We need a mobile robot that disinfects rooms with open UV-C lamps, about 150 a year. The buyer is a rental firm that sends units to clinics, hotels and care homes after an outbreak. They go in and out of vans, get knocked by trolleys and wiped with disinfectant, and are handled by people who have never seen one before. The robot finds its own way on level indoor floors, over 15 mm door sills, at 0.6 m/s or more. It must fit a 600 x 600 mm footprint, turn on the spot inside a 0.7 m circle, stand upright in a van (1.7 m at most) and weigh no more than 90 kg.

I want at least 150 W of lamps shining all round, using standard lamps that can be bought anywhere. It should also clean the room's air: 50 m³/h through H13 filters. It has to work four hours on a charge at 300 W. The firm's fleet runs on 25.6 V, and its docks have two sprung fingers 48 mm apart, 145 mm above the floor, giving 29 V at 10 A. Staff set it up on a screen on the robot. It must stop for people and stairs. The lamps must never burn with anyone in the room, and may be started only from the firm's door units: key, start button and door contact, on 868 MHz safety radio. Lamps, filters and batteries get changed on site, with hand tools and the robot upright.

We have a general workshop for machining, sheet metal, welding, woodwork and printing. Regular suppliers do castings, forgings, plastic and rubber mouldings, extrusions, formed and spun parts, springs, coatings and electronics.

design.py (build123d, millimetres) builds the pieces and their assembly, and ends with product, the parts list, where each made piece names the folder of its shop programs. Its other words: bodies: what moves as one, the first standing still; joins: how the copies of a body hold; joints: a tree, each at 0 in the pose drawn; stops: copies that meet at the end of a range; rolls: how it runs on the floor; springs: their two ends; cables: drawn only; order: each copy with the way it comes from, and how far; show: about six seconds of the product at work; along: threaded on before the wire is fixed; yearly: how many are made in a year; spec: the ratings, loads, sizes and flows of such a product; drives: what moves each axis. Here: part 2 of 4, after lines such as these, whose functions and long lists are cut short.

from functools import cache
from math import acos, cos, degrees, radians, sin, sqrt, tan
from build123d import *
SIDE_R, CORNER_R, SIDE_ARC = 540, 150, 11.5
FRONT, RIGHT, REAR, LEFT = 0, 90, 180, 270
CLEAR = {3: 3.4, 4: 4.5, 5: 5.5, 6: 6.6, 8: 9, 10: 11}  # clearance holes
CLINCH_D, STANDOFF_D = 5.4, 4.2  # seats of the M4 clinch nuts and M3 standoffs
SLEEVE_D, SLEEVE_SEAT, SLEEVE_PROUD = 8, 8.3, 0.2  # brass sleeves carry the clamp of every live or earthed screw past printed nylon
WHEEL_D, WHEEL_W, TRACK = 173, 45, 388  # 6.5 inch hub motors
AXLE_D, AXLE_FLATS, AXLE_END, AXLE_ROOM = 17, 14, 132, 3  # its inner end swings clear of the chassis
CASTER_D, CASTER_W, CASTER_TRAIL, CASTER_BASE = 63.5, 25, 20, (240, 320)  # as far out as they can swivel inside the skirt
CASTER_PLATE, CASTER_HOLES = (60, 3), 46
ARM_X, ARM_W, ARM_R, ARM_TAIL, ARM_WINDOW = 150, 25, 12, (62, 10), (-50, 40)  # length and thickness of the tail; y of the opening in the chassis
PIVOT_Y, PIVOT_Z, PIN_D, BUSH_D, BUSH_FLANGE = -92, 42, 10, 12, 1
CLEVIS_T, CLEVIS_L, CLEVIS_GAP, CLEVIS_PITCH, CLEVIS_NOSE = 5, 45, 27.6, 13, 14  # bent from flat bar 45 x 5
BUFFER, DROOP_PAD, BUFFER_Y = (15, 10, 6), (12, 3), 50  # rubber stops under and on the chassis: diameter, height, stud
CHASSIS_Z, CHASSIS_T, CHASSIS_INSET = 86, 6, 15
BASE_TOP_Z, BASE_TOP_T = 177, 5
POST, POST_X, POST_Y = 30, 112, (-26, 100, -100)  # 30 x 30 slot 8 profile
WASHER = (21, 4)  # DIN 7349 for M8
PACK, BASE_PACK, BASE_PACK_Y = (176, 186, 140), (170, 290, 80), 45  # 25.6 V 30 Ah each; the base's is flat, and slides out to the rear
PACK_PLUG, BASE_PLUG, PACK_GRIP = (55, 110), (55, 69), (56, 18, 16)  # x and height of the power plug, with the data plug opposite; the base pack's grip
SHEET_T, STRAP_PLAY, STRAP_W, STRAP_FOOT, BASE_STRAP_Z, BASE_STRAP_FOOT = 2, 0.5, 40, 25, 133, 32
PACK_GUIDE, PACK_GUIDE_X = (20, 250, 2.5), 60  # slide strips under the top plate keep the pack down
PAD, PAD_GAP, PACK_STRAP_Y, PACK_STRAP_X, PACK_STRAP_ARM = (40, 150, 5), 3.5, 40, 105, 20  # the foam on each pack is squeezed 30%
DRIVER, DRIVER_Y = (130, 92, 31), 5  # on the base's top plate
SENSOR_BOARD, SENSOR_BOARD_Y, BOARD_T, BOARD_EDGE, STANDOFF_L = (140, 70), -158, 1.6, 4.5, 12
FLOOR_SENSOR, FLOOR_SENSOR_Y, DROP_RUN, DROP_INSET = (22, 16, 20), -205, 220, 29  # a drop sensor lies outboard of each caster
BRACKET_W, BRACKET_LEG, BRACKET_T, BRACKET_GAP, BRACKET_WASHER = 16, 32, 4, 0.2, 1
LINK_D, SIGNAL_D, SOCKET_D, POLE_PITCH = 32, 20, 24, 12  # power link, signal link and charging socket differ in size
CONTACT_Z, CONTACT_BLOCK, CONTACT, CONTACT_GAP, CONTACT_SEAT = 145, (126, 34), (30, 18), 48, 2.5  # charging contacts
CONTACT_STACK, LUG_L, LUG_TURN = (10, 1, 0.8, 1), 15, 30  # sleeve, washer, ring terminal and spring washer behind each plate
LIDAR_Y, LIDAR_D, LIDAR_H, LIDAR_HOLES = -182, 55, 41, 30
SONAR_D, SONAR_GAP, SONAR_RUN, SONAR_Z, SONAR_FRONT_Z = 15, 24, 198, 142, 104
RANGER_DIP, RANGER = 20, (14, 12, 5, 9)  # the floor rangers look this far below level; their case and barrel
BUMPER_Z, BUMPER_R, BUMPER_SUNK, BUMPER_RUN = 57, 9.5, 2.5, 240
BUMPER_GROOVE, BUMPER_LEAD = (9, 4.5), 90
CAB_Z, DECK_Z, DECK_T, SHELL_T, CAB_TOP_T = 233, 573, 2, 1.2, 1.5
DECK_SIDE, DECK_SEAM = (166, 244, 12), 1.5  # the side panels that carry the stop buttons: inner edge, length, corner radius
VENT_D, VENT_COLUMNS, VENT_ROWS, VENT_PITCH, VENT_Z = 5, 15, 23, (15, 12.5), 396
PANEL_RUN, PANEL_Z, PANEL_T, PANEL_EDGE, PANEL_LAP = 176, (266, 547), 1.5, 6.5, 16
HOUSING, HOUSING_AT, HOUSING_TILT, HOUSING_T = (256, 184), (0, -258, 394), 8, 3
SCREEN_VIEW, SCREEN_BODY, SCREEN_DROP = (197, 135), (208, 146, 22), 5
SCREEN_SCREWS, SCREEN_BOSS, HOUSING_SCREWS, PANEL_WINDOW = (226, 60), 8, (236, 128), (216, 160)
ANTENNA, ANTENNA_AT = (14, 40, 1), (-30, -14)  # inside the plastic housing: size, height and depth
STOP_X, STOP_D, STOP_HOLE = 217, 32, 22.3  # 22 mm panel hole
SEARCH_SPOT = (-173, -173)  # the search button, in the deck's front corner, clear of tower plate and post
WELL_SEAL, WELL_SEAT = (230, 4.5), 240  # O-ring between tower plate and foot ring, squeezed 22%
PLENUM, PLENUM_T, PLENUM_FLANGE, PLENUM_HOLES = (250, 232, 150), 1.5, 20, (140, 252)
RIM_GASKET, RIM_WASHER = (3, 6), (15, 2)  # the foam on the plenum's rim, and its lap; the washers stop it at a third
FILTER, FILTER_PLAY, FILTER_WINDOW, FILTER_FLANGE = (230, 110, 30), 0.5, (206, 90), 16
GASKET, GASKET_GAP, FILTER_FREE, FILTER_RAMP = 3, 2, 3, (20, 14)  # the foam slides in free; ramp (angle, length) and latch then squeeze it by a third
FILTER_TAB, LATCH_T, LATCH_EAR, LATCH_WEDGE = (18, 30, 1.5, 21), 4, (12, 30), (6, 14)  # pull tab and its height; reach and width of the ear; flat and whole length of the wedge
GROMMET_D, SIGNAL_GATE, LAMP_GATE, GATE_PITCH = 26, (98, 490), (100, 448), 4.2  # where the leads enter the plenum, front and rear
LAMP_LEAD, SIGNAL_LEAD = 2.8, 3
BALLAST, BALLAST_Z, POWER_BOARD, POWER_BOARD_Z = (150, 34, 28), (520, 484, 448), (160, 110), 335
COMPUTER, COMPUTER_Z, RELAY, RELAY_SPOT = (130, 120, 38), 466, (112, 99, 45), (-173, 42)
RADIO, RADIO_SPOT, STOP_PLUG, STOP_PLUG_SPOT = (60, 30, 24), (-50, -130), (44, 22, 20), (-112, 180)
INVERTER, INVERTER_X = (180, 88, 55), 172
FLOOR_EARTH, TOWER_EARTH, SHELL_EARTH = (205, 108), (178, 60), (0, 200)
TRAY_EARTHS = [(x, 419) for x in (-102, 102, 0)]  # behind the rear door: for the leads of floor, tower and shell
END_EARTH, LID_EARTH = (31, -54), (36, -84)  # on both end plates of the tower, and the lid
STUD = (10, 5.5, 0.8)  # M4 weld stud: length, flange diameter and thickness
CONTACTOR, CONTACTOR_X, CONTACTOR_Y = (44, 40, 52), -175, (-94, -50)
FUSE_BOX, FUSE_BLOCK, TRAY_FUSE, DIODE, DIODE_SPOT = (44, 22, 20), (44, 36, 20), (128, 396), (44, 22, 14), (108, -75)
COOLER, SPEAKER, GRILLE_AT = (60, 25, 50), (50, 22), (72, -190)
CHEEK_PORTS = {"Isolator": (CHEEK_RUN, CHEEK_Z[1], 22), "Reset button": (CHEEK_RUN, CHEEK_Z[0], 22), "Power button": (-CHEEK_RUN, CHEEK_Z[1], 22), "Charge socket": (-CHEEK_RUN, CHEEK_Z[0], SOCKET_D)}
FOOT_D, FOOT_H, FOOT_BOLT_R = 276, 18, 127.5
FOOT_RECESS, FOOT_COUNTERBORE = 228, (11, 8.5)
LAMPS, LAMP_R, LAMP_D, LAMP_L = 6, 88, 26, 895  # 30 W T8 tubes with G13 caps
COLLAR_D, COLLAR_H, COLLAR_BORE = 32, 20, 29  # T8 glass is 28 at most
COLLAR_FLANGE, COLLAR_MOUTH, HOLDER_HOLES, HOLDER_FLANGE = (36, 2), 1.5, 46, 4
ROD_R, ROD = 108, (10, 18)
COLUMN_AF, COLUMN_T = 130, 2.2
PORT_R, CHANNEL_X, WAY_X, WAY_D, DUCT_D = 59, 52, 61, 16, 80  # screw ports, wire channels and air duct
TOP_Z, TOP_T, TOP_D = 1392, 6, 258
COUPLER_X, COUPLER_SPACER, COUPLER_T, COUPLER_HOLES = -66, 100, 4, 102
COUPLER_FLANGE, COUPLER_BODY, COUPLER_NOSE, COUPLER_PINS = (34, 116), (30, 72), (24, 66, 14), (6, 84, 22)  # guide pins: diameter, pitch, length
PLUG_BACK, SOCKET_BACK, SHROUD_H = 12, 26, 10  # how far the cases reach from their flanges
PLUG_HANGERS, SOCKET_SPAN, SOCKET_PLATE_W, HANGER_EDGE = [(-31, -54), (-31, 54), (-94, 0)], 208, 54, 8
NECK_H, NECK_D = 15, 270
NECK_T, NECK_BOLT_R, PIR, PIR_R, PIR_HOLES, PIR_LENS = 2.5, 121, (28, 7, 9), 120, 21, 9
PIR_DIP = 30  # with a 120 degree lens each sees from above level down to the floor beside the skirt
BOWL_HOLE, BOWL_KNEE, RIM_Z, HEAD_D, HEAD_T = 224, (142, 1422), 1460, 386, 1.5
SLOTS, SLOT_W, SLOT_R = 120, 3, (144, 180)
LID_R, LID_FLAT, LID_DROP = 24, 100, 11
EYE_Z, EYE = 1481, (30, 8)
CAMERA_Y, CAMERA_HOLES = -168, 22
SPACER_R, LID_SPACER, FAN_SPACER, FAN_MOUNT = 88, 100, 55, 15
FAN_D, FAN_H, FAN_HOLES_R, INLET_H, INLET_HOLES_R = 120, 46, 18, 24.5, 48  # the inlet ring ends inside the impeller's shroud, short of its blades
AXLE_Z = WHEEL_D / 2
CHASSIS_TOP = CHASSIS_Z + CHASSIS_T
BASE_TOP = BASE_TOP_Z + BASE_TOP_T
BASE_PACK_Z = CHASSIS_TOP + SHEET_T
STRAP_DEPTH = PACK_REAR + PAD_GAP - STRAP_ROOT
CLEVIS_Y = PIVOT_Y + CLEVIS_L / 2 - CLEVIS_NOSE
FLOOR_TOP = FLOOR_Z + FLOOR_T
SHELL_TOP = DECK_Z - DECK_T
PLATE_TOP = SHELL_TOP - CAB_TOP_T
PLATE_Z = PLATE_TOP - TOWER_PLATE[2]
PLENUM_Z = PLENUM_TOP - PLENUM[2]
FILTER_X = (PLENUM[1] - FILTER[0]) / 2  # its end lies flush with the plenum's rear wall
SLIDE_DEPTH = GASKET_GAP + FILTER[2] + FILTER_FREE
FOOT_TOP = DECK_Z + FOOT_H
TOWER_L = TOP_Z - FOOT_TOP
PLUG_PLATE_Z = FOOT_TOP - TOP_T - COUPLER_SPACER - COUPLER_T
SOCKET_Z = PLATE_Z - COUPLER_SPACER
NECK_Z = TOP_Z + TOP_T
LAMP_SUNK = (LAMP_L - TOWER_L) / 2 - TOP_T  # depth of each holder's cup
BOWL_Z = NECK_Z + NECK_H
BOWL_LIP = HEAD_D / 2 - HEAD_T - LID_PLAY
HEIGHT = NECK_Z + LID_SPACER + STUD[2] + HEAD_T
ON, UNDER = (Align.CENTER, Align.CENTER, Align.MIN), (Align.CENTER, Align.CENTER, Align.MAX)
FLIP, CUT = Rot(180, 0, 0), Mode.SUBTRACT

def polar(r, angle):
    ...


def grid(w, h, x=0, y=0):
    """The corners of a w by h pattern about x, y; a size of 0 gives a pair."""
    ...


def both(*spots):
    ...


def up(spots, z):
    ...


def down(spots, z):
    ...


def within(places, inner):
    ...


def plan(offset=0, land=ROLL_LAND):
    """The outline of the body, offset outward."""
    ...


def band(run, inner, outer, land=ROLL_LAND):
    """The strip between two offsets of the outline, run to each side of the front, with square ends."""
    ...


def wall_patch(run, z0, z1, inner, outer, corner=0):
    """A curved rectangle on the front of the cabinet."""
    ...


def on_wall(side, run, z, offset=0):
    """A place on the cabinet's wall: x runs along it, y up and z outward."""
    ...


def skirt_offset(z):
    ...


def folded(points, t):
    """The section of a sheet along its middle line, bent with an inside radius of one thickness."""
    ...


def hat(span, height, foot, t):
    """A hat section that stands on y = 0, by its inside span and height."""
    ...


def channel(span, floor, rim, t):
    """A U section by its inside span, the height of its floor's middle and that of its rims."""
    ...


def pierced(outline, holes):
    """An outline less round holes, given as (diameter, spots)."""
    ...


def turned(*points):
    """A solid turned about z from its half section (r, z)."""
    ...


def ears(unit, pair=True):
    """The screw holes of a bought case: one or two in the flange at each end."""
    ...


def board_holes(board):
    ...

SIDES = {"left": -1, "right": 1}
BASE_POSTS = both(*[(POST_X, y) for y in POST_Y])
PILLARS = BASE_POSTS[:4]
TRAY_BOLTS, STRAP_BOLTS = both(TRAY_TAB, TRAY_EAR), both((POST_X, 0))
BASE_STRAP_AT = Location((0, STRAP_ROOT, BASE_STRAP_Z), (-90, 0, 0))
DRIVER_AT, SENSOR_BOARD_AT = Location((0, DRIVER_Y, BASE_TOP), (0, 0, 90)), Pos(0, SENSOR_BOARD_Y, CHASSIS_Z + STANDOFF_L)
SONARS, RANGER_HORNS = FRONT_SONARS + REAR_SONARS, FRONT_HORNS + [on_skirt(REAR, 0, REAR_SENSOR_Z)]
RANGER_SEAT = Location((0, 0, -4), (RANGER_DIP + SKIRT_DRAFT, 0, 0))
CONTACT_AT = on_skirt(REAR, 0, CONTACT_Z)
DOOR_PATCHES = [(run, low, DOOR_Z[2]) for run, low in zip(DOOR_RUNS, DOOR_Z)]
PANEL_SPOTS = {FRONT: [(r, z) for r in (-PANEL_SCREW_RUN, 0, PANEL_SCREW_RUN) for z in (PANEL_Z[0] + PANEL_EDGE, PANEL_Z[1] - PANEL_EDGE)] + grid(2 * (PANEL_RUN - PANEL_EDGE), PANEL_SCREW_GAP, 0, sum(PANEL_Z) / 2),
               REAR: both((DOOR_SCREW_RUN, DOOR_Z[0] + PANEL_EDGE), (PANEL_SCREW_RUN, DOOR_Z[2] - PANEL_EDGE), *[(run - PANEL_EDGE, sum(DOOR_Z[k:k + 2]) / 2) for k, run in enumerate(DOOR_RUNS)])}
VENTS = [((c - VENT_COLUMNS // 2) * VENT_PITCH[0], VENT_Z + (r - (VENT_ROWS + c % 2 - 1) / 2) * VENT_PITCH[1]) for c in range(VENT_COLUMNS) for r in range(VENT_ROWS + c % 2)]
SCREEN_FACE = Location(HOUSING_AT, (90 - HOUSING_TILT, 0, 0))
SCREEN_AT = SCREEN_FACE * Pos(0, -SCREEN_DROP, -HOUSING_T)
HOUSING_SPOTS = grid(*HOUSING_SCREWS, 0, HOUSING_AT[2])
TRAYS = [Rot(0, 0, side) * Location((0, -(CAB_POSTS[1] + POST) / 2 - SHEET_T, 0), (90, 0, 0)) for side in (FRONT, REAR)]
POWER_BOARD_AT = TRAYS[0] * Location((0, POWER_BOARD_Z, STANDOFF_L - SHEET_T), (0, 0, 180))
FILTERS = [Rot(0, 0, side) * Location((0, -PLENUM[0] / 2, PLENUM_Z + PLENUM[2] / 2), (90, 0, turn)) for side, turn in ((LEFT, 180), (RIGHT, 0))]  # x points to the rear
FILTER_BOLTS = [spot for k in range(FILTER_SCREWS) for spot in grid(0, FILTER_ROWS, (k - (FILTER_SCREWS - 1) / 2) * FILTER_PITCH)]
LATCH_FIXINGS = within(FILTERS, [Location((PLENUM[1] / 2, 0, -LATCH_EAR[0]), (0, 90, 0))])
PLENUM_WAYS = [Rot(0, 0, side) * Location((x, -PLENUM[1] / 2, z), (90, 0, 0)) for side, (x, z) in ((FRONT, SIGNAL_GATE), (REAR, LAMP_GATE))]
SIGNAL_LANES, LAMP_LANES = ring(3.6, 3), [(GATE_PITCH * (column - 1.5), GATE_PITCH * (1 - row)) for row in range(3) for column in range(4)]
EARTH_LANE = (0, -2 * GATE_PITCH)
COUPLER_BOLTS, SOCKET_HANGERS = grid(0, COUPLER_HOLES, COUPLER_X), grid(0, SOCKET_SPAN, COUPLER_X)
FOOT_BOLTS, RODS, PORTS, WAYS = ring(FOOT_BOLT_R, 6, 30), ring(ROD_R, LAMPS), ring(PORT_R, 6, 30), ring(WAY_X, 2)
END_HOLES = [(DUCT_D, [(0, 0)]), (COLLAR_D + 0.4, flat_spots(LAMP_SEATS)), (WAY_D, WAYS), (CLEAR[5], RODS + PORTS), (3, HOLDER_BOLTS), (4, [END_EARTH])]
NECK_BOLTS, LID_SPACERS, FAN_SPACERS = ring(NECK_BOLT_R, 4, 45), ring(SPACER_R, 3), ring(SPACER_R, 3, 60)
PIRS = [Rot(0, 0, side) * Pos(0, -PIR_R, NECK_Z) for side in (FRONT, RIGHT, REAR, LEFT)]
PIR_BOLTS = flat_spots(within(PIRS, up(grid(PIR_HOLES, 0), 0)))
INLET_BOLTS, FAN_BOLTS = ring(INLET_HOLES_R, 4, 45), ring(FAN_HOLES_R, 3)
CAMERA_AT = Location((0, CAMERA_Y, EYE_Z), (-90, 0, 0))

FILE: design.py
@cache
def make_plenum():
    """Hangs under the tower plate. Its walls meet corner to corner and are TIG-welded tight."""
    w, d, h, t = *PLENUM, PLENUM_T
    seats, gap = [Pos(0, 0, -PLENUM_Z) * at for at in FILTERS], 0.15
    with BuildPart() as plenum:
        extrude(Plane.YZ * Location((0, h), (0, 0, 180)) * hat(d - 2 * t, h - t, PLENUM_FLANGE, t), w / 2 - 2 * t, both=True)
        extrude(Plane.XZ * channel(w - 2 * t, t / 2, h, t), d / 2 - 2 * t, both=True)
        with Locations(up(grid(0, d - t), h / 2)):  # between the reliefs of the bends, which the welds fill, the walls run on to the corners
            Box(w - 2 * t - 2 * gap, t, h - 6 * t)
        with Locations(up(grid(w - t, 0), h / 2)):
            Box(t, d - 2 * t - 2 * gap, h - 6 * t)
        with BuildSketch(*[Plane(at) for at in seats]):
            RectangleRounded(*FILTER_WINDOW, 6)
            with Locations(FILTER_BOLTS):
                Circle(CLINCH_D / 2)
        extrude(amount=-t, mode=CUT)
        with Locations([Pos(0, 0, -PLENUM_Z) * at for at in PLENUM_WAYS]):
            Hole(GROMMET_D / 2, t)
        with Locations([Pos(0, 0, -PLENUM_Z) * at for at in LATCH_FIXINGS]):
            Hole(CLINCH_D / 2, t)
        with Locations(up(grid(*PLENUM_HOLES), h)):
            Hole(CLEAR[4] / 2, t)
    return plenum.part


@cache
def make_plenum_gasket():
    """Closed-cell foam between the plenum's rim and the tower plate."""
    w, d, lap = *PLENUM[:2], RIM_GASKET[1]
    with BuildPart() as gasket:
        with BuildSketch(mode=Mode.PRIVATE) as blank:
            RectangleRounded(w + 2 * lap, d + 2 * PLENUM_FLANGE, 4)
            RectangleRounded(w - 2 * lap, d - 2 * lap, 4, mode=CUT)
        extrude(pierced(blank.sketch, [(RIM_WASHER[0] + 0.5, grid(*PLENUM_HOLES))]), RIM_GASKET[0])
    return gasket.part


@cache
def make_filter_holder():
    """A loose slide that is open to the rear door; over the last few millimetres the ramp at its front presses the filter onto its seal."""
    w, h, t, (angle, ramp) = FILTER[0], FILTER[1], SHEET_T, FILTER_RAMP
    knee = Vector(FILTER_X - w / 2 + FILTER_FREE / tan(radians(angle)) - t / 2 * tan(radians(angle / 2)), SLIDE_DEPTH + t / 2)
    with BuildPart() as holder:
        extrude(Plane.YZ.offset(knee.X + 2) * hat(h + 2 * FILTER_PLAY, SLIDE_DEPTH, FILTER_FLANGE, t), w / 2 - knee.X - 2, dir=(1, 0, 0))
        extrude(Plane.XZ * folded([(0, knee.Y), knee, knee - Vector(polar(ramp, angle))], t), h / 2 - 2, both=True)
        with BuildSketch():
            RectangleRounded(FILTER_WINDOW[0] - 10, FILTER_WINDOW[1], 6)
            with Locations(FILTER_BOLTS):
                Circle(CLEAR[4] / 2)
        extrude(amount=SLIDE_DEPTH + t, mode=CUT)
    return holder.part


@cache
def make_filter_latch():
    """Drives the filter under the ramp and wedges its rear end onto the seal; it only goes home over the tab of a filter that faces the right way."""
    face, back, high = PLENUM[1] / 2, GASKET_GAP + FILTER[2], FILTER[1] - 2
    flat, tip = (face - length for length in LATCH_WEDGE)
    with BuildPart() as latch:
        with BuildSketch(Plane.XZ):
            Polygon((face, 1), (face + LATCH_T, 1), (face + LATCH_T, SLIDE_DEPTH), (tip, SLIDE_DEPTH), (tip, SLIDE_DEPTH - 1), (flat, back), (face, back), align=None)
        extrude(amount=high / 2, both=True)
        with BuildSketch(Plane.YZ.offset(face)):
            SlotCenterPoint((0, 0), (0, -LATCH_EAR[0]), LATCH_EAR[1])
            with Locations((0, -LATCH_EAR[0])):
                Circle(CLEAR[4] / 2, mode=CUT)
        extrude(amount=LATCH_T)
        with Locations((face, 0, GASKET_GAP + FILTER_TAB[3])):
            Box(2 * LATCH_T, FILTER_TAB[1] + 3, FILTER_TAB[2] + 6, mode=CUT)
    return latch.part


@cache
def make_cabinet_shell():
    with BuildPart() as shell:
        with BuildSketch(Plane.XY.offset(CAB_Z)):
            add(plan())
            add(plan(-SHELL_T), mode=CUT)
            Rectangle(0.2, 300, align=(Align.CENTER, Align.MIN), mode=CUT)  # welded seam at the rear
        extrude(amount=SHELL_TOP - CAB_Z)
        add(wall_patch(PANEL_WINDOW[0] / 2 - 1, PANEL_Z[0] + PANEL_LAP, PANEL_Z[1] - PANEL_LAP, -5, 5), mode=CUT)  # openings behind the front panel and the rear door
        for run, low, high in DOOR_PATCHES:
            add(Rot(0, 0, REAR) * wall_patch(run - PANEL_LAP, low + PANEL_LAP, high - PANEL_LAP, -5, 5), mode=CUT)
        for run, z, d in CHEEK_PORTS.values():
            with Locations(on_wall(REAR, run, z)):
                Cylinder(d / 2 + 0.2, 8, mode=CUT)
        with Locations([on_wall(FRONT, *spot) for spot in HOUSING_SPOTS]):  # room for the heads of the housing's screws
            Cylinder(4.5, 6, mode=CUT)
        with Locations([on_wall(side, *spot) for side, spots in PANEL_SPOTS.items() for spot in spots]):
            Cylinder(CLINCH_D / 2, 6, mode=CUT)
        with Locations([on_wall(side, *spot) for side in (LEFT, RIGHT) for spot in VENTS]):
            Cylinder(VENT_D / 2, 6, mode=CUT)
    return shell.part


DECK_HOLES, STOP_HOLES = [(WELL_SEAT, [(0, 0)]), (7, FOOT_BOLTS), (STOP_HOLE, [SEARCH_SPOT])], [(STOP_HOLE, both((STOP_X, 0)))]


@cache
def make_cabinet_top():
    with BuildPart() as top:
        extrude(pierced(plan(-SHELL_T - 0.1), DECK_HOLES + STOP_HOLES), CAB_TOP_T)
    return top.part


def deck_bay(seam):
    """The right side panel's place in the deck, with half the seam added (1) or taken off (-1)."""
    x, length, corner, grow = *DECK_SIDE, seam * DECK_SEAM / 2
    with BuildSketch() as bay, Locations((x - grow, 0)):
        RectangleRounded(x, length + 2 * grow, corner + grow, align=(Align.MIN, Align.CENTER))
    return bay.sketch


@cache
def make_deck():
    with BuildPart() as deck:
        with BuildSketch(mode=Mode.PRIVATE) as blank:
            add(plan())
            add([deck_bay(1), Rot(0, 0, 180) * deck_bay(1)], mode=CUT)
        extrude(pierced(blank.sketch, DECK_HOLES), DECK_T)
    return deck.part


@cache
def make_deck_side():
    with BuildPart() as side:
        with BuildSketch(mode=Mode.PRIVATE) as blank:
            add(plan())
            add(deck_bay(-1), mode=Mode.INTERSECT)
        extrude(pierced(blank.sketch, STOP_HOLES), DECK_T)
    return side.part


@cache
def make_front_panel():
    middle = SCREEN_AT.position.Z
    with BuildPart() as panel:
        add(wall_patch(PANEL_RUN, *PANEL_Z, 0, PANEL_T, 4))
        add(wall_patch(PANEL_WINDOW[0] / 2, middle - PANEL_WINDOW[1] / 2, middle + PANEL_WINDOW[1] / 2, -5, 5, 4), mode=CUT)
        with Locations([on_wall(FRONT, *spot) for spot in PANEL_SPOTS[FRONT]]):
            Cylinder(CLEAR[4] / 2, 8, mode=CUT)
        with Locations([on_wall(FRONT, *spot) for spot in HOUSING_SPOTS]):
            Cylinder(CLEAR[3] / 2, 8, mode=CUT)
    return panel.part


@cache
def make_rear_door():
    """Carries no wiring, and lifts right off; drawn at the front and turned to the rear"""
    with BuildPart() as door:
        for patch in DOOR_PATCHES:
            add(wall_patch(*patch, 0, PANEL_T, 4))
        with Locations([on_wall(FRONT, *spot) for spot in PANEL_SPOTS[REAR]]):
            Cylinder(CLEAR[4] / 2, 8, mode=CUT)
    return door.part


@cache
def make_screen_housing():
    face = Plane(SCREEN_FACE)
    with BuildPart() as housing:
        with BuildSketch(face):
            RectangleRounded(*HOUSING, 10)
        extrude(amount=-70)
        fillet(housing.edges().group_by(Axis(face.origin, face.z_dir))[-1], 4)
        with BuildSketch(face.offset(-HOUSING_T)):
            RectangleRounded(HOUSING[0] - 2 * HOUSING_T, HOUSING[1] - 2 * HOUSING_T, 7)
            with Locations(grid(HOUSING[0] - 2 * HOUSING_T, HOUSING_SCREWS[1], 0, 4)):  # ribs for the screws in the panel
                Rectangle(32, 16, mode=CUT)
        extrude(amount=-70, mode=CUT)
        with BuildSketch(face), Locations((0, -SCREEN_DROP)):
            RectangleRounded(*SCREEN_VIEW, 2)
        extrude(amount=-HOUSING_T, mode=CUT)
        extrude(plan(PANEL_T), DECK_Z, mode=CUT)
        with Locations(within([SCREEN_AT], up(grid(*SCREEN_SCREWS), 0))):
            Cylinder(4, SCREEN_BOSS, align=UNDER)
            Cylinder(1.15, SCREEN_BOSS, align=UNDER, mode=CUT)
        with Locations([on_wall(FRONT, *spot) for spot in HOUSING_SPOTS]):
            Cylinder(1.15, 11, align=ON, mode=CUT)
    return housing.part


def board(size):
    with BuildPart() as card:
        with BuildSketch(mode=Mode.PRIVATE) as blank:
            Rectangle(*size)
        extrude(pierced(blank.sketch, [(3.2, board_holes(size))]), BOARD_T)
    return card.part


@cache
def make_power_board():
    return board(POWER_BOARD)


@cache
def make_sensor_board():
    return board(SENSOR_BOARD)


# ---- Tower

@cache
def make_foot_ring():
    r = FOOT_D / 2
    with BuildPart() as foot:
        add(turned((FOOT_RECESS / 2, 0), (r, 0), (r, FOOT_H - 1), (r - 1, FOOT_H), (0, FOOT_H), (0, FOOT_H - TOP_T), (FOOT_RECESS / 2, FOOT_H - TOP_T)))
        for d, spots in END_HOLES + [(4, PLUG_HANGERS)]:
            with Locations(spots):
                Hole(d / 2)
        with Locations(up(FOOT_BOLTS, FOOT_H)):
            CounterBoreHole(CLEAR[6] / 2, FOOT_COUNTERBORE[0] / 2, FOOT_COUNTERBORE[1])
    return foot.part


def coupler_plate(outline, hangers, window):
    with BuildPart() as plate:
        with BuildSketch(mode=Mode.PRIVATE) as blank:
            add(outline)
            with Locations((COUPLER_X, 0)):
                RectangleRounded(COUPLER_BODY[0] + 1, window + 1, 2, mode=CUT)
        extrude(pierced(blank.sketch, [(CLEAR[4], hangers), (4, COUPLER_BOLTS)]), COUPLER_T)
    return plate.part


@cache
def make_plug_plate():
    """Hangs under the foot ring, and passes the well with the tower."""
    (inner, half), (outer, _) = PLUG_HANGERS[1:]
    edge = [(inner + HANGER_EDGE, half + HANGER_EDGE), (COUPLER_X - COUPLER_FLANGE[0] / 2, half + HANGER_EDGE), (outer - HANGER_EDGE, HANGER_EDGE)]
    with BuildSketch() as outline:
        Polygon(*edge, *[(x, -y) for x, y in reversed(edge)], align=None)
        Circle(DUCT_D / 2, mode=CUT)
        fillet(outline.vertices(), 4)
    return coupler_plate(outline.sketch, PLUG_HANGERS, COUPLER_BODY[1])


@cache
def make_socket_plate():
    """Hangs under the tower plate, across the well; the guide pins pass through its window."""
    with BuildSketch() as outline, Locations((COUPLER_X, 0)):
        RectangleRounded(SOCKET_PLATE_W, SOCKET_SPAN + 2 * HANGER_EDGE, 20)
    return coupler_plate(outline.sketch, SOCKET_HANGERS, COUPLER_PINS[0] + COUPLER_PINS[1] + 1)


def column_section():
    """Six reflector faces with a screw port behind each; two corners are walled off as wire channels."""
    with BuildSketch() as section:
        RegularPolygon(COLUMN_AF / 2, 6, major_radius=False)
        fillet(section.vertices(), 4)
        with BuildSketch(mode=CUT) as room:
            RegularPolygon(COLUMN_AF / 2 - COLUMN_T, 6, major_radius=False)
            fillet(room.vertices(), 4 - COLUMN_T)
            with Locations(both((CHANNEL_X - COLUMN_T / 2, 0))):
                Rectangle(COLUMN_T, COLUMN_AF, mode=CUT)
            with Locations(PORTS):
                Circle(4.8, mode=CUT)
        with Locations(PORTS):
            Circle(4.2 / 2, mode=CUT)
    return section.sketch


@cache
def make_column():
    with BuildPart() as column:
        extrude(column_section(), TOWER_L)
        with Locations(up(PORTS, TOWER_L) + down(PORTS, 0)):
            Cylinder(2.5, 14, align=UNDER, mode=CUT)
    return column.part


@cache
def make_guard_rod():
    with BuildPart() as rod:
        with BuildSketch():
            RectangleRounded(*ROD, 1)
        extrude(amount=TOWER_L)
        with Locations(Pos(0, 0, TOWER_L), FLIP):
            Cylinder(2.5, 14, align=UNDER, mode=CUT)
            Cylinder(2.1, 17, align=UNDER, mode=CUT)
    return rod.part


COLLAR_L = TOP_T + COLLAR_H


@cache
def make_lamp_collar():
    """Passes through an end plate; the lamp holder clamps its flange."""
    r, bore, flange = COLLAR_D / 2, COLLAR_BORE / 2, COLLAR_FLANGE[0] / 2
    return turned((bore, COLLAR_FLANGE[1] - COLLAR_MOUTH), (bore + COLLAR_MOUTH, COLLAR_FLANGE[1]), (flange, COLLAR_FLANGE[1]), (flange, 0), (r, 0), (r, 0.5 - COLLAR_L), (r - 0.5, -COLLAR_L),
                  (bore + 0.5, -COLLAR_L), (bore, 0.5 - COLLAR_L))


@cache
def make_top_plate():
    with BuildPart() as plate:
        with BuildSketch(mode=Mode.PRIVATE) as blank:
            Circle(TOP_D / 2)
        extrude(pierced(blank.sketch, END_HOLES + [(CLEAR[4], LID_SPACERS), (4, NECK_BOLTS + FAN_SPACERS), (3, PIR_BOLTS + INLET_BOLTS)]), TOP_T)
    return plate.part


# ---- Head

@cache
def make_neck_ring():
    """The dark band, notched for the black lenses of the presence sensors. The bowl stands on the sleeves in its bosses."""
    low, high, top = TOP_D / 2, NECK_D / 2, NECK_H - SLEEVE_PROUD
    under = top - NECK_T
    with BuildPart() as neck:
        add(turned((low - NECK_T, 0), (low, 0), (high, top), (BOWL_HOLE / 2, top), (BOWL_HOLE / 2, under), (high - 3 - NECK_T, under), (high - 2 - NECK_T, under - 1.5)))
        with Locations(NECK_BOLTS):
            Cylinder(6.5, under, align=ON)
            Hole(SLEEVE_SEAT / 2)
        with PolarLocations(low, len(PIRS)):
            Box(NECK_H, PIR_LENS + 1, PIR[2] + 0.5, align=ON, mode=CUT)
    return neck.part


def bowl_line():
    """The bowl's outside, from the hole in its floor to the lip."""
    lip, rim = BOWL_LIP, RIM_Z - BOWL_Z
    with BuildLine() as line:
        FilletPolyline((BOWL_HOLE / 2, 0), (NECK_D / 2 + 1, 0), (BOWL_KNEE[0], BOWL_KNEE[1] - BOWL_Z), (lip, rim), (lip, rim + 5), radius=4.5)
    return line.wire()


def lid_line():
    """The lid's outside, from its middle to the rim, with z = 0 at the top."""
    with BuildLine() as line:
        Polyline((0, 0), (LID_FLAT, 0), (HEAD_D / 2, -LID_DROP), (HEAD_D / 2, RIM_Z - HEIGHT))
        fillet(line.vertices().filter_by(lambda v: abs(v.Y + LID_DROP) < 0.1), LID_R)
        fillet(line.vertices().filter_by(lambda v: abs(v.X - LID_FLAT) < 0.1), 100)
    return line.wire()


def spun(line, side):
    """A sheet of the head's thickness, turned about z."""
    with BuildPart() as shell:
        with BuildSketch(Plane.XZ):
            make_face(line.offset_2d(HEAD_T, side=side, closed=True).edges())
        revolve(axis=Axis.Z)
    return shell.part


@cache
def make_bowl():
    with BuildPart() as bowl:
        add(spun(bowl_line(), Side.LEFT))
        with BuildSketch():
            with PolarLocations(sum(SLOT_R) / 2, SLOTS, 180 / SLOTS):
                SlotOverall(SLOT_R[1] - SLOT_R[0], SLOT_W)
            with Locations(NECK_BOLTS):
                Circle(CLEAR[4] / 2)
        extrude(amount=RIM_Z - BOWL_Z, mode=CUT)
    return bowl.part


@cache
def make_lid():
    with BuildPart() as lid:
        add(spun(lid_line(), Side.RIGHT))
        with BuildSketch(Plane.XZ), Locations((0, EYE_Z - HEIGHT)):
            SlotOverall(*EYE)
        extrude(amount=HEAD_D, mode=CUT)
    return lid.part


def lid_room(depth):
    """What lies deeper than that under the lid's outside."""
    line = lid_line().offset_2d(depth, side=Side.RIGHT, closed=False) if depth else lid_line()
    a, b = sorted((line @ 0, line @ 1), key=lambda p: p.X)
    with BuildPart() as room:
        with BuildSketch(Plane.XZ):
            with BuildLine():
                add(line)
                Polyline(b, (0, b.Y), a)
            make_face()
        revolve(axis=Axis.Z)
    return room.part


@cache
def make_camera_mount():
    """Bonded inside the lid with epoxy, with its nose flush in the lid's slot; z = 0 is the lid's top."""
    seat = Plane(Pos(0, 0, -HEIGHT) * CAMERA_AT)
    with BuildPart() as mount:
        with BuildSketch(seat):
            RectangleRounded(EYE[0] + 10, EYE[1] + 7, 3)
        extrude(amount=-40)
        add(lid_room(HEAD_T + 0.1), mode=Mode.INTERSECT)
        with BuildSketch(seat):
            SlotOverall(EYE[0] - 0.4, EYE[1] - 0.4)
        extrude(amount=-40)
        add(lid_room(0), mode=Mode.INTERSECT)
        with Locations(seat):
            Cylinder(2.8, 40, align=UNDER, mode=CUT)
            with Locations(grid(CAMERA_HOLES, 0)):
                Cylinder(1.15, 10, align=UNDER, mode=CUT)
    return mount.part


@cache
def make_fan_plate():
    with BuildPart() as plate:
        with BuildSketch(mode=Mode.PRIVATE) as blank:
            Circle(36)
            with PolarLocations(SPACER_R / 2, 3, 60):
                SlotCenterToCenter(SPACER_R, 20)
            fillet(blank.vertices().filter_by(lambda v: abs(Vector(v).length - 36) < 0.1 and abs(v.Y) > 0.1), 10)
        extrude(pierced(blank.sketch, [(CLEAR[4], FAN_SPACERS + FAN_BOLTS), (12, [(0, 0)])]), SHEET_T)
    return plate.part


# ---- Bought: the hub motor, about its axle, with +z outward

def annulus(bore, outside, z0, z1):
    return turned((bore / 2, z0), (outside / 2, z0), (outside / 2, z1), (bore / 2, z1))


HUB_END, HUB_SEAT = AXLE_END - TRACK / 2, ARM_X + ARM_W / 2 - TRACK / 2


@cache
def make_hub_axle():
    r = AXLE_D / 2
    with BuildPart() as axle:
        add(turned((4, HUB_END), (r - 0.5, HUB_END), (r, HUB_END + 0.5), (r, HUB_SEAT), (11, HUB_SEAT), (11, -22), (r, -22), (r, 21), (0, 21), (0, -8), (4, -8)))
        with Locations(up(grid(AXLE_FLATS + 4, 0), HUB_SEAT)):
            Box(4, AXLE_D, HUB_SEAT - HUB_END, align=UNDER, mode=CUT)
    return axle.part


@cache
def make_hub_stator():
    """27 laminated teeth on a web."""
    with BuildPart() as stator:
        with BuildSketch():
            Circle(55)
            Circle(52.5, mode=CUT)
            with PolarLocations(54, 27, 180 / 27):
                Rectangle(5, 2.4, mode=CUT)
            with PolarLocations(45, 27):
                Rectangle(18, 5)
            Circle(37)
            Circle(30, mode=CUT)
        extrude(amount=12, both=True)
        add(turned((AXLE_D / 2, -9), (15, -9), (15, -3), (30, -3), (30, 3), (15, 3), (15, 9), (AXLE_D / 2, 9)))
    return stator.part


@cache
def make_hub_winding():
    with BuildPart() as winding:
        with PolarLocations(45, 27):
            Box(13, 8.4, 31)
            Box(13, 5, 24, mode=CUT)
        add(annulus(75, 79, -15.5, -13))
    return winding.part


@cache
def make_hub_encoder():
    return annulus(46, 70, -13.6, -12)


@cache
def make_hub_magnets():
    """15 pole pairs in a steel ring."""
    with BuildPart() as rotor:
        with BuildSketch():
            Circle(62)
            Circle(55.5, mode=CUT)
            with PolarLocations(56.5, 30):
                Rectangle(4, 1.5, mode=CUT)
        extrude(amount=13, both=True)
    return rotor.part


@cache
def make_hub_drum():
    return turned((62, -19), (66, -19), (66, 22.5), (46, 22.5), (34, 27), (0, 27), (0, 23), (15, 23), (15, 21), (17.5, 21), (17.5, 11), (22, 11), (24, 19), (62, 19))


@cache
def make_hub_cover():
    return turned((11.5, -24), (24, -24), (26, -22.5), (66, -22.5), (66, -19), (22, -19), (22, -12), (17.5, -12), (17.5, -22), (15, -22), (15, -22.5), (11.5, -22.5))


@cache
def make_hub_bearing_inner():
    return annulus(AXLE_D, 22.8, 0, 10)  # 6003-2RS

@cache
def make_hub_bearing_outer():
    return annulus(22.9, 35, 0, 10)


@cache
def make_tyre():
    with BuildPart() as tyre:
        add(annulus(132, WHEEL_D, -WHEEL_W / 2, WHEEL_W / 2))
        fillet(tyre.edges().filter_by(GeomType.CIRCLE).group_by(SortBy.RADIUS)[-1], 12)
    return tyre.part


# ---- Bought: running gear

@cache
def make_caster_plate():
    with BuildPart() as plate:
        with BuildSketch(mode=Mode.PRIVATE) as blank:
            RectangleRounded(CASTER_PLATE[0], CASTER_PLATE[0], 6)
        extrude(pierced(blank.sketch, [(CLEAR[6], grid(CASTER_HOLES, CASTER_HOLES))]), -CASTER_PLATE[1])
        add(turned((0, -3), (21, -3), (21, -9), (6, -9), (6, -15.1), (9, -15.1), (9, -17), (0, -17)))
    return plate.part


@cache
def make_caster_fork():
    """With z = 0 at the caster's mounting face."""
    axle, inside = (-CASTER_TRAIL, CASTER_D / 2 - CHASSIS_Z), CASTER_W / 2 + 0.3
    with BuildPart() as fork:
        add(annulus(12.1, 46, -15, -9.05))
        with BuildSketch(Plane.YZ.offset(inside), Plane.YZ.offset(-inside - 2.5)):
            Polygon((-17, -14), (axle[0] - 9, axle[1] + 3), (axle[0] + 7, axle[1] - 6), (17, -22), (17, -14), align=None)
            with Locations(axle):
                Circle(9.5)
        extrude(amount=2.5)
        with Locations(Location((0, *axle), (0, 90, 0))):
            Cylinder(4, CASTER_W + 9)
    return fork.part


@cache
def make_caster_wheel():
    with BuildPart() as wheel:
        add(annulus(8.1, CASTER_D, -CASTER_W / 2, CASTER_W / 2))
        fillet(wheel.edges().filter_by(GeomType.CIRCLE).group_by(SortBy.RADIUS)[-1], 5)
        with Locations(Pos(0, 0, CASTER_W / 2), Pos(0, 0, -CASTER_W / 2)):
            add(annulus(20, 44, -3, 3), mode=CUT)
    return wheel.part


@cache
def make_pivot_bush():
    r, bore = BUSH_D / 2 + 0.02, PIN_D / 2 + 0.02  # s7 in the H7 seat
    return turned((bore, BUSH_FLANGE), (9, BUSH_FLANGE), (9, 0), (r, 0), (r, -9.5), (r - 0.3, -10), (bore, -10))


@cache
def make_pivot_clip():
    with BuildPart() as clip:
        add(annulus(8, 16, 0, 1))
        with Locations((6, 0, 0)):
            Box(8, 7, 2, mode=CUT)
    return clip.part


@cache
def make_bump_stop():
    return turned((0, -BUFFER[1]), (BUFFER[0] / 2, -BUFFER[1]), (BUFFER[0] / 2, 0), (2, 0), (2, BUFFER[2]), (0, BUFFER[2]))


@cache
def make_droop_pad():
    return turned((0, 0), (DROOP_PAD[0] / 2, 0), (DROOP_PAD[0] / 2, -DROOP_PAD[1]), (0, -DROOP_PAD[1]))


# ---- Bought: electrics

def cased(unit, pair=True, fins=0, terminals=()):
    """A unit in its case, with a screw flange at each end, cooling ribs and terminal blocks (x, y, length, width) on top."""
    long, wide, high = unit[0], unit[1], unit[2]
    with BuildPart() as case:
        Box(long, wide, high - 6 * bool(terminals), align=ON)
        fillet(case.edges().filter_by(Axis.Z), 2)
        Box(long + 24, min(wide - 4, wide - 10 if pair else 16), 2, align=ON)
        if fins:
            with Locations((0, 0, high - 6 * bool(terminals))), GridLocations(0, (wide - 12) / fins, 1, fins):
                Box(long - 50, 3, 8, mode=CUT)
        for x, y, a, b in terminals:
            with Locations((x, y, high)):
                Box(a, b, 6, align=UNDER)
        with Locations(ears(unit, pair)):
            Hole(CLEAR[4] / 2)
    return case.part


def end_blocks(unit, wide):
    return [(x, 0, 14, wide) for x, _ in grid(unit[0] - 20, 0)]


def pack_case(size, plug):
    """With its power plug and its data plug on the rear face."""
    with BuildPart() as pack:
        Box(*size, align=ON)
        fillet(pack.edges(), 4)
        with Locations((plug[0], size[1] / 2, plug[1])):
            Box(40, 16, 18)
        with Locations((-plug[0], size[1] / 2, plug[1])):
            Box(16, 16, 12)
    return pack.part


@cache
def make_battery():
    return pack_case(PACK, PACK_PLUG)


@cache
def make_base_battery():
    wide, high, deep = PACK_GRIP
    with BuildPart() as pack:
        add(pack_case(BASE_PACK, BASE_PLUG))
        with Locations((0, BASE_PACK[1] / 2, BASE_PACK[2] / 2)):
            Box(wide, 2 * deep, high, mode=CUT)
            with Locations((0, -deep, high / 2)):
                Box(wide, deep - 4, high, align=(Align.CENTER, Align.MIN, Align.CENTER), mode=CUT)  # room for the fingertips behind its lip
    return pack.part


@cache
def make_motor_driver():
    return cased(DRIVER, fins=8, terminals=end_blocks(DRIVER, 76))


@cache
def make_inverter():
    return cased(INVERTER, fins=8, terminals=end_blocks(INVERTER, 50))


@cache
def make_computer():
    return cased(COMPUTER, fins=12, terminals=end_blocks(COMPUTER, 100))


@cache
def make_ballast():
    return cased(BALLAST, False, terminals=end_blocks(BALLAST, 28))


@cache
def make_safety_relay():
    return cased(RELAY, terminals=end_blocks(RELAY, 84))


@cache
def make_radio_receiver():
    return cased(RADIO, False, terminals=end_blocks(RADIO, 24))


@cache
def make_stop_plug():
    return cased(STOP_PLUG, False, terminals=end_blocks(STOP_PLUG, 18))


@cache
def make_contactor():
    return cased(CONTACTOR, False, terminals=end_blocks(CONTACTOR, 34))


@cache
def make_main_fuse():
    return cased(FUSE_BOX, False, terminals=end_blocks(FUSE_BOX, 18))


@cache
def make_fuse_block():
    return cased(FUSE_BLOCK, False, terminals=end_blocks(FUSE_BLOCK, 30))


@cache
def make_charge_diode():
    return cased(DIODE, False, terminals=end_blocks(DIODE, 18))


@cache
def make_pack_guide():
    with BuildPart() as strip:
        Box(*PACK_GUIDE, align=ON)
        chamfer(strip.edges().group_by(Axis.Z)[-1].filter_by(Axis.X), 1.5)
    return strip.part


@cache
def make_antenna():
    with BuildPart() as antenna:
        Box(*ANTENNA, align=ON)
    return antenna.part


@cache
def make_floor_sensor():
    with BuildPart() as sensor:
        add(cased(FLOOR_SENSOR, False))
        with Locations(up(grid(10, 0), FLOOR_SENSOR[2])):
            Cylinder(3, 2, align=ON)
    return sensor.part


@cache
def make_speaker():
    r = SPEAKER[0] / 2
    with BuildPart() as speaker:
        Box(SPEAKER[0] + 24, 14, 2, align=ON)
        add(turned((0, 0), (r + 1, 0), (r + 1, 4), (14, 14), (14, SPEAKER[1]), (0, SPEAKER[1])))
        add(turned((0, 0), (r - 1, 0), (8, 9), (0, 9)), mode=CUT)
        with Locations(ears(SPEAKER, False)):
            Hole(CLEAR[4] / 2)
    return speaker.part


@cache
def make_cooling_fan():
    with BuildPart() as fan:
        with BuildSketch(mode=Mode.PRIVATE) as frame:
            RectangleRounded(COOLER[0], COOLER[0], 4)
        extrude(pierced(frame.sketch, [(COOLER[0] - 3, [(0, 0)]), (CLEAR[4], grid(COOLER[2], COOLER[2]))]), COOLER[1])
        with Locations((0, 0, COOLER[1] - 1)):
            Cylinder(13, 20, align=UNDER)
            Box(COOLER[0] - 2, 3, 2, align=UNDER)
        with Locations([Rot(0, 0, 360 * k / 7) * Location((19, 0, 12), (40, 0, 0)) for k in range(7)]):
            Box(16, 13, 1)
    return fan.part


@cache
def make_lidar():
    r = LIDAR_D / 2
    with BuildPart() as lidar:
        add(turned((0, 0), (r, 0), (r, 17), (r - 3.5, 21), (r - 4, LIDAR_H - 2), (r - 6, LIDAR_H), (0, LIDAR_H)))
        with Locations(grid(LIDAR_HOLES, LIDAR_HOLES)):
            Cylinder(1.5, 7, align=ON, mode=CUT)
    return lidar.part


@cache
def make_sonar():
    r = SONAR_D / 2
    return turned((0, 0.6), (r - 1, 0.6), (r - 1, 1.5), (r + 0.8, 1.5), (r + 1.5, 0), (r + 0.2, 0), (r + 0.2, -3.5), (r + 0.8, -3.5), (r - 0.3, -7), (r - 0.3, -11), (r - 1, -12), (0, -12))


@cache
def make_dock_receiver():
    return turned((0, 0), (2, 0), (3, -1), (3, -9), (0, -9))


@cache
def make_floor_ranger():
    *case, barrel = RANGER
    with BuildPart() as ranger:
        add(turned((0, 0), (2.5, 0), (3, -0.5), (3, -barrel), (0, -barrel)))
        with Locations((0, 0, -barrel)):
            Box(*case, align=UNDER)
    return ranger.part


@cache
def make_bumper_switch():
    lean = skirt_offset(BUMPER_Z) + BUMPER_GROOVE[1]
    with BuildPart() as strip:
        extrude(Pos(0, 0, BUMPER_Z) * band(BUMPER_RUN - 8, lean - 2, lean, 0), 4, both=True)
    return strip.part


@cache
def make_screen():
    with BuildPart() as screen:
        Box(*SCREEN_BODY, align=UNDER)
        with Locations(up(grid(0, SCREEN_SCREWS[1]), -SCREEN_BOSS)):
            Box(SCREEN_SCREWS[0] + 9, 12, 2.5, align=UNDER)
        with Locations(grid(*SCREEN_SCREWS)):
            Hole(CLEAR[3] / 2)
    return screen.part


def panel_part(d, length, *head):
    """A part for a round panel hole: its head on z = 0 and its threaded barrel below."""
    return turned((0, -length), (d / 2 - 2, -length), (d / 2 - 2, -14), (d / 2, -13), (d / 2, 0), *head)


@cache
def make_stop_button():
    r = STOP_D / 2
    return panel_part(22, 36, (13, 0), (13, 1.5), (9, 1.5), (9, 4), (r, 4), (r, 6.5), (r - 4, 8.5), (0, 9.5))


@cache
def make_isolator():
    with BuildPart() as switch:
        add(panel_part(22, 32, (17, 0), (17, 4), (11, 6), (0, 6)))
        with Locations((0, 0, 6)):
            Box(7, 30, 10, align=ON)
    return switch.part


@cache
def make_power_button():
    return panel_part(22, 28, (12.5, 0), (12.5, 1), (10, 2), (8, 2), (8, 1), (0, 1))


@cache
def make_charge_socket():
    return panel_part(SOCKET_D, 26, (15, 0), (15, 3), (10.5, 3), (10.5, -9), (0, -9))


@cache
def make_bulkhead(d):
    """Socket and plug, mated."""
    r = d / 2
    return panel_part(d, 24, (r + 3, 0), (r + 3, 3), (r, 3), (r, 18), (0, 18))


def coupler_flange(back):
    """What both halves of the tower's connector share: z = 0 lies on the plate, and the case reaches back through it."""
    with BuildPart() as half:
        with BuildSketch(mode=Mode.PRIVATE) as flange:
            RectangleRounded(*COUPLER_FLANGE, 4)
        extrude(pierced(flange.sketch, [(CLEAR[4], grid(0, COUPLER_HOLES))]), COUPLER_T)
        with BuildSketch():
            RectangleRounded(*COUPLER_BODY, 3)
        extrude(amount=-back)
    return half.part


@cache
def make_tower_plug():
    d, pitch, length = COUPLER_PINS
    with BuildPart() as plug:
        add(coupler_flange(PLUG_BACK))
        with BuildSketch(Plane.XY.offset(COUPLER_T)):
            RectangleRounded(*COUPLER_NOSE[:2], 3)
        extrude(amount=COUPLER_NOSE[2])
        chamfer(plug.edges().group_by(Axis.Z)[-1], 1)
        with Locations(up(grid(0, pitch), COUPLER_T)):
            add(turned((0, 0), (d / 2, 0), (d / 2, length - 4), (1, length), (0, length)))
    return plug.part


@cache
def make_tower_socket():
    (d, pitch, _), top = COUPLER_PINS, COUPLER_T + SHROUD_H
    with BuildPart() as socket:
        add(coupler_flange(SOCKET_BACK))
        with BuildSketch():
            RectangleRounded(*COUPLER_BODY, 3)
            SlotCenterToCenter(pitch, d + 4, 90)
        extrude(amount=top)
        with BuildSketch(Plane.XY.offset(top)):
            RectangleRounded(COUPLER_NOSE[0] + 0.6, COUPLER_NOSE[1] + 0.6, 3)
        extrude(amount=-COUPLER_NOSE[2], mode=CUT)
        with Locations(up(grid(0, pitch), top)):
            CounterSinkHole(d / 2 + 0.15, d / 2 + 1.2, counter_sink_angle=60)
    return socket.part


@cache
def make_filter():
    with BuildPart() as cassette:
        Box(*FILTER, align=ON)
        chamfer(cassette.edges().filter_by(Axis.Z).group_by(Axis.X)[0], 2)
        with BuildSketch(Plane.XY.offset(FILTER_TAB[3])), Locations((FILTER[0] / 2, 0)):
            RectangleRounded(2 * FILTER_TAB[0], FILTER_TAB[1], 5)
            Rectangle(FILTER_TAB[0], FILTER_TAB[1], align=(Align.MAX, Align.CENTER), mode=CUT)
        extrude(amount=FILTER_TAB[2] / 2, both=True)
        with Locations((0, 0, 0), (0, 0, FILTER[2])), GridLocations(10, 0, FILTER_WINDOW[0] // 10, 1):  # pleats; the paper lets air through
            Box(6, FILTER_WINDOW[1], 20, mode=CUT)
    return cassette.part


@cache
def make_filter_gasket():
    with BuildPart() as gasket:
        with BuildSketch():
            Rectangle(FILTER[0] - 4, FILTER[1] - 2)
            Rectangle(FILTER_WINDOW[0] + 2, FILTER_WINDOW[1] + 2, mode=CUT)
        extrude(amount=-GASKET)
    return gasket.part


@cache
def make_pack_pad():
    with BuildPart() as pad:
        Box(*PAD, align=UNDER)
    return pad.part


@cache
def make_lamp():
    r, cap = LAMP_D / 2, 12
    with BuildPart() as lamp:
        add(turned((0, 0), (r - 0.5, 0), (r - 0.5, cap), (r, cap + 1), (r, LAMP_L - cap - 1), (r - 0.5, LAMP_L - cap), (r - 0.5, LAMP_L), (0, LAMP_L)))
        with Locations(up(grid(12.7, 0), LAMP_L) + down(grid(12.7, 0), 0)):  # G13 pins
            Cylinder(1.2, 7, align=ON)
    return lamp.part


@cache
def make_lamp_holder():
    with BuildPart() as holder:
        with BuildSketch():
            Circle(20.5)
            SlotOverall(HOLDER_HOLES + 9, 12)
        extrude(amount=HOLDER_FLANGE)
        Cylinder(17, LAMP_SUNK + 14, align=ON)
        Cylinder(COLLAR_FLANGE[0] / 2 + 0.2, COLLAR_FLANGE[1], align=ON, mode=CUT)
        add(turned((0, 0), (COLLAR_BORE / 2, 0), (COLLAR_BORE / 2, LAMP_SUNK - 18), (LAMP_D / 2, LAMP_SUNK - 10), (LAMP_D / 2, LAMP_SUNK), (0, LAMP_SUNK)), mode=CUT)  # the cone centres the cap
        with Locations(up(grid(12.7, 0), LAMP_SUNK)):  # G13 contacts, each behind a funnel
            add(turned((0, 0), (4, 0), (1.2, 2.5), (1.2, 8), (0, 8)), mode=CUT)
        with Locations(grid(HOLDER_HOLES, 0)):
            Hole(CLEAR[3] / 2)
    return holder.part


@cache
def make_presence_sensor():
    with BuildPart() as sensor:
        Box(*PIR, align=ON)
        Box(PIR_LENS, TOP_D / 2 - PIR_R, PIR[2], align=(Align.CENTER, Align.MAX, Align.MIN))
        with Locations(Location((0, PIR_R - TOP_D / 2 + 1, PIR[2] / 2 + 1), (90 + PIR_DIP, 0, 0))):
            Cone(PIR_LENS / 2 - 0.7, 2, 5, align=ON)
        with Locations(grid(PIR_HOLES, 0)):
            Hole(CLEAR[3] / 2)
    return sensor.part


@cache
def make_camera():
    with BuildPart() as camera:
        Box(CAMERA_HOLES + 8, 14, 2, align=ON)
        Box(12, 10, 6, align=ON)
        Cylinder(2.6, 17, align=UNDER)
        with Locations(grid(CAMERA_HOLES, 0)):
            Hole(CLEAR[3] / 2)
    return camera.part


@cache
def make_fan_motor():
    with BuildPart() as motor:
        add(turned((0, 0), (23, 0), (23, -6), (18, -6), (18, -26), (3, -26), (3, -30), (0, -30)))
        with Locations(FAN_BOLTS):
            Hole(2, 5.5)
    return motor.part


@cache
def make_fan_impeller():
    r, inlet = FAN_D / 2, DUCT_D / 2 + 3
    with BuildPart() as impeller:
        add(turned((18.5, -7), (r, -7), (r, -9), (22, -9), (22, -27), (17, -31), (0, -31), (0, -30.1), (3.05, -30.1), (3.05, -26.5), (18.5, -26.5)))
        add(annulus(2 * inlet, FAN_D, -FAN_H, 2 - FAN_H))
        with BuildSketch(Plane.XY.offset(-9)), PolarLocations(0, 7):
            SlotArc(RadiusArc((36, 0), (46, 34), -50, mode=Mode.PRIVATE), 1.6)
        extrude(amount=11 - FAN_H)
    return impeller.part


@cache
def make_fan_inlet():
    r = DUCT_D / 2
    with BuildPart() as inlet:
        add(turned((r, 0), (r + 12, 0), (r + 12, 1.5), (r + 1.5, 1.5), (r + 1.5, INLET_H), (r, INLET_H)))
        with Locations(INLET_BOLTS):
            Hole(CLEAR[3] / 2)
    return inlet.part


# ---- Bought: fasteners

@cache
def make_screw(standard, d, length):
    r, tip = d / 2, min(0.12 * d, 0.6)
    shank = [(0, -length), (r - tip, -length), (r, tip - length)]
    if standard == "ISO10642":
        top, key, floor = 0, 0.625 * d, -0.4 * d
        head = [(r, -0.62 * d), (1.12 * d, 0)]
    elif standard == "ISO4762":
        rim, top, key, floor = {3: 5.5, 4: 7, 5: 8.5, 6: 10, 8: 13, 10: 16}[d] / 2, d, 0.8 * d, 0.45 * d
        head = [(r, 0), (rim, 0), (rim, 0.9 * d), (0.9 * rim, d)]
    elif standard == "ISO7380":
        rim, top, key, floor = (0.95 if d < 6 else 0.875) * d, 0.55 * d, 0.625 * d, 0.2 * d
        head = [(r, 0), (rim, 0), (rim, 0.08 * d), (0.86 * rim, 0.27 * d), (0.42 * d, top)]
    else:
        top, key, floor = 0.83 * d, 0.6 * d, 0.35 * d
        shank, head = [(0, -length), (0.3, -length), (r, 0.8 * d - length)], [(r, 0), (0.95 * d, 0), (0.95 * d, 0.48 * d), (0.62 * d, top)]
    with BuildPart() as screw:
        add(turned(*shank, *head, (0, top)))
        with BuildSketch(Plane.XY.offset(floor)):
            RegularPolygon(key / 2, 6, major_radius=False)
        extrude(amount=d, mode=CUT)
    return screw.part


@cache
def make_nut(d, flats, high):
    with BuildPart() as nut:
        with BuildSketch():
            RegularPolygon(flats / 2, 6, major_radius=False)
            Circle(d / 2, mode=CUT)
        extrude(amount=high)
    return nut.part


@cache
def make_clinch_nut():
    return turned((2, -0.9), (CLINCH_D / 2, -0.9), (CLINCH_D / 2, 0), (3.95, 0), (3.95, 2), (2, 2))


@cache
def make_standoff():
    return annulus(3, STANDOFF_D, 0, STANDOFF_L)


@cache
def make_rivet_nut():
    return turned((1.5, 0.8), (3.5, 0.8), (3.5, 0), (2.5, 0), (2.5, -7), (1.5, -7))


@cache
def make_washer():
    return annulus(8.4, WASHER[0], 0, WASHER[1])


@cache
def make_bracket_washer():
    return annulus(5.3, 10, 0, BRACKET_WASHER)


@cache
def make_ring(outside, high):
    """A washer or sleeve for M4."""
    return annulus(4.3, outside, 0, high)


@cache
def make_ring_terminal():
    t = CONTACT_STACK[2]
    with BuildPart() as lug:
        with BuildSketch():
            Circle(4.5)
            Rectangle(LUG_L, 4, align=(Align.MIN, Align.CENTER))
            Circle(4.3 / 2, mode=CUT)
        extrude(amount=t)
        with Locations(Location((LUG_L, 0, 2.6), (0, 90, 0))):
            Cylinder(2.5, 8, align=UNDER)
    return lug.part


@cache
def make_slot_nut():
    with BuildPart() as nut:
        side = [(3.9, -0.3), (3.9, -2.2), (7.8, -2.2), (7.8, -4.8), (5, -7.5)]
        with BuildSketch(Plane.XZ):
            Polygon(*side, *[(-x, z) for x, z in reversed(side)], align=None)
        extrude(amount=8, both=True)
        Hole(2.5)
    return nut.part


@cache
def make_grommet(sheet):
    r = GROMMET_D / 2
    return turned((r - 2, 2), (r + 3, 2), (r + 3, 0), (r, 0), (r, -sheet), (r + 0.8, -sheet), (r - 0.5, -sheet - 2.5), (r - 2, -sheet - 2.5))


def sealing_grommet(lanes, d):
    """Its membrane is pierced for each lead, and grips it."""
    with BuildPart() as grommet:
        add(make_grommet(PLENUM_T))
        with BuildSketch():
            Circle(GROMMET_D / 2 - 1)
            with Locations(lanes):
                Circle(d / 2, mode=CUT)
        extrude(amount=2)
    return grommet.part


@cache
def make_plenum_grommet():
    return sealing_grommet(LAMP_LANES + [EARTH_LANE], LAMP_LEAD)


@cache
def make_signal_grommet():
    return sealing_grommet(SIGNAL_LANES, SIGNAL_LEAD)


@cache
def make_well_seal():
    with BuildPart() as seal:
        Torus(sum(WELL_SEAL) / 2, WELL_SEAL[1] / 2)
    return seal.part


@cache
def make_rim_washer():
    return annulus(5.3, RIM_WASHER[0], 0, RIM_WASHER[1])


@cache
def make_cable_bush():
    r = WAY_D / 2
    return turned((r - 1.5, 1), (r + 0.9, 1), (r + 0.9, 0), (r + 0.2, 0), (r + 0.2, 1 - TOP_T), (r - 0.5, -TOP_T), (r - 1.5, -TOP_T))


@cache
def make_weld_stud():
    return turned((0, 0), (STUD[1] / 2, 0), (STUD[1] / 2, STUD[2]), (2, STUD[2]), (2, STUD[0]), (0, STUD[0]))


@cache
def make_spacer(length, stud):
    with BuildPart() as spacer:
        with BuildSketch():
            RegularPolygon(4, 6, major_radius=False)
        extrude(amount=length)
        if stud:
            Cylinder(2, TOP_T, align=UNDER)
        else:
            Cylinder(2, 10, align=ON, mode=CUT)
        with Locations((0, 0, length)):
            Hole(2, 10)
    return spacer.part


@cache
def make_fan_mount():
    return turned((0, -8), (2, -8), (2, 0), (6, 0), (6, FAN_MOUNT), (2, FAN_MOUNT), (2, FAN_MOUNT - 5.5), (0, FAN_MOUNT - 5.5))


# ---- Where every copy sits

def lifted(places, z):
    return within(places, [Pos(0, 0, z)])


def behind(places, z):
    """The same places seen from the other side of a wall that is z thick."""
    return within(places, [Pos(0, 0, -z) * FLIP])


def cheek_nuts(flats, *names):
    """Inside the shell's rounded corner a nut bears on two of its corners."""
    r = CORNER_R - SHELL_T
    return behind([CHEEK[name] for name in names], CORNER_R - sqrt(r**2 - flats**2 / 3))


def on_trays(spots, z=0):
    return [at for tray, own in zip(TRAYS, spots) for at in within([tray], up(own, z))]


HERE = [Location()]
ARMS = up(both((ARM_X, 0)), AXLE_Z)
OUTWARD = [Rot(0, 0, 180) * Rot(0, 90, 0), Rot(0, 90, 0)]
HUBS = [Pos(s * TRACK / 2, 0, AXLE_Z) * way for s, way in zip(SIDES.values(), OUTWARD)]
PIVOTS = [Pos(s * ARM_X, PIVOT_Y, PIVOT_Z) * way for s, way in zip(SIDES.values(), OUTWARD)]
PINS = behind(PIVOTS, CLEVIS_GAP / 2 + CLEVIS_T)
CONTACTS = within([CONTACT_AT], up(grid(CONTACT_GAP, 0), CONTACT_SEAT))
BOARD_POSTS = within([SENSOR_BOARD_AT], up(board_holes(SENSOR_BOARD), 0)) + within([POWER_BOARD_AT], up(board_holes(POWER_BOARD), 0))
PANEL_FIXINGS = [on_wall(side, *spot) for side, spots in PANEL_SPOTS.items() for spot in spots]
CHEEK = {name: on_wall(REAR, run, z) for name, (run, z, _) in CHEEK_PORTS.items()}
RADIO_SEAT, ANTENNA_SEAT = [SCREEN_FACE * Location((s * (HOUSING[0] / 2 - HOUSING_T), *ANTENNA_AT), (0, -90 * s, 0)) for s in SIDES.values()]
FILTER_FIXINGS = within(FILTERS, up(FILTER_BOLTS, 0))
CASSETTES = within(FILTERS, [Pos(FILTER_X, 0, GASKET_GAP)])
CONTACT_LAYERS = [behind(CONTACTS, sum(CONTACT_STACK[:k])) for k in range(len(CONTACT_STACK) + 1)]
RING_TERMINALS, RANGERS = within(CONTACT_LAYERS[2], [Rot(0, 0, -LUG_TURN)]), within(RANGER_HORNS, [RANGER_SEAT])
PLUG_AT, SOCKET_AT = Pos(COUPLER_X, 0, PLUG_PLATE_Z) * FLIP, Pos(COUPLER_X, 0, SOCKET_Z)
LANE_X = (BASE_PACK[0] / 2 + STRAP_PLAY + SHEET_T + POST_X - POST / 2) / 2  # leads run between the battery tray and the posts
EARTH_STUDS = down([SHELL_EARTH], PLATE_TOP) + down([LID_EARTH], HEIGHT - HEAD_T)
EARTH_SEATS = up([FLOOR_EARTH], FLOOR_TOP) + within(TRAYS[1:], up(TRAY_EARTHS, 0)) + down([TOWER_EARTH], PLATE_Z) + down([END_EARTH], FOOT_TOP - TOP_T) + up([END_EARTH], NECK_Z)
STOPS, SEARCH_AT = up(both((STOP_X, 0)), DECK_Z), Pos(*SEARCH_SPOT, DECK_Z)

AT = {
    "Chassis plate": [Pos(0, 0, CHASSIS_Z)], "Base top plate": [Pos(0, 0, BASE_TOP_Z)], "Base post": up(BASE_POSTS, CHASSIS_TOP), "Pillar": up(PILLARS, BASE_TOP),
    "Battery tray": [Pos(0, 0, CHASSIS_TOP)], "Base strap": [BASE_STRAP_AT], "Base battery": [Pos(0, BASE_PACK_Y, BASE_PACK_Z)], "Battery": [Pos(0, 0, FLOOR_TOP)],
    "Pack pad": [BASE_STRAP_AT * Location((0, 0, STRAP_DEPTH), (0, 0, 90)), Pos(0, 0, FLOOR_TOP + PACK[2] + PAD_GAP)],
    "Pack guide": down(both((PACK_GUIDE_X, BASE_PACK_Y)), BASE_TOP_Z), "Strap nut": within([BASE_STRAP_AT], up(STRAP_BOLTS, 0)),
    "Clevis": down(both((ARM_X, CLEVIS_Y)), CHASSIS_Z), "Swing arm": ARMS, "Axle cap": ARMS, "Pivot pin": PINS,
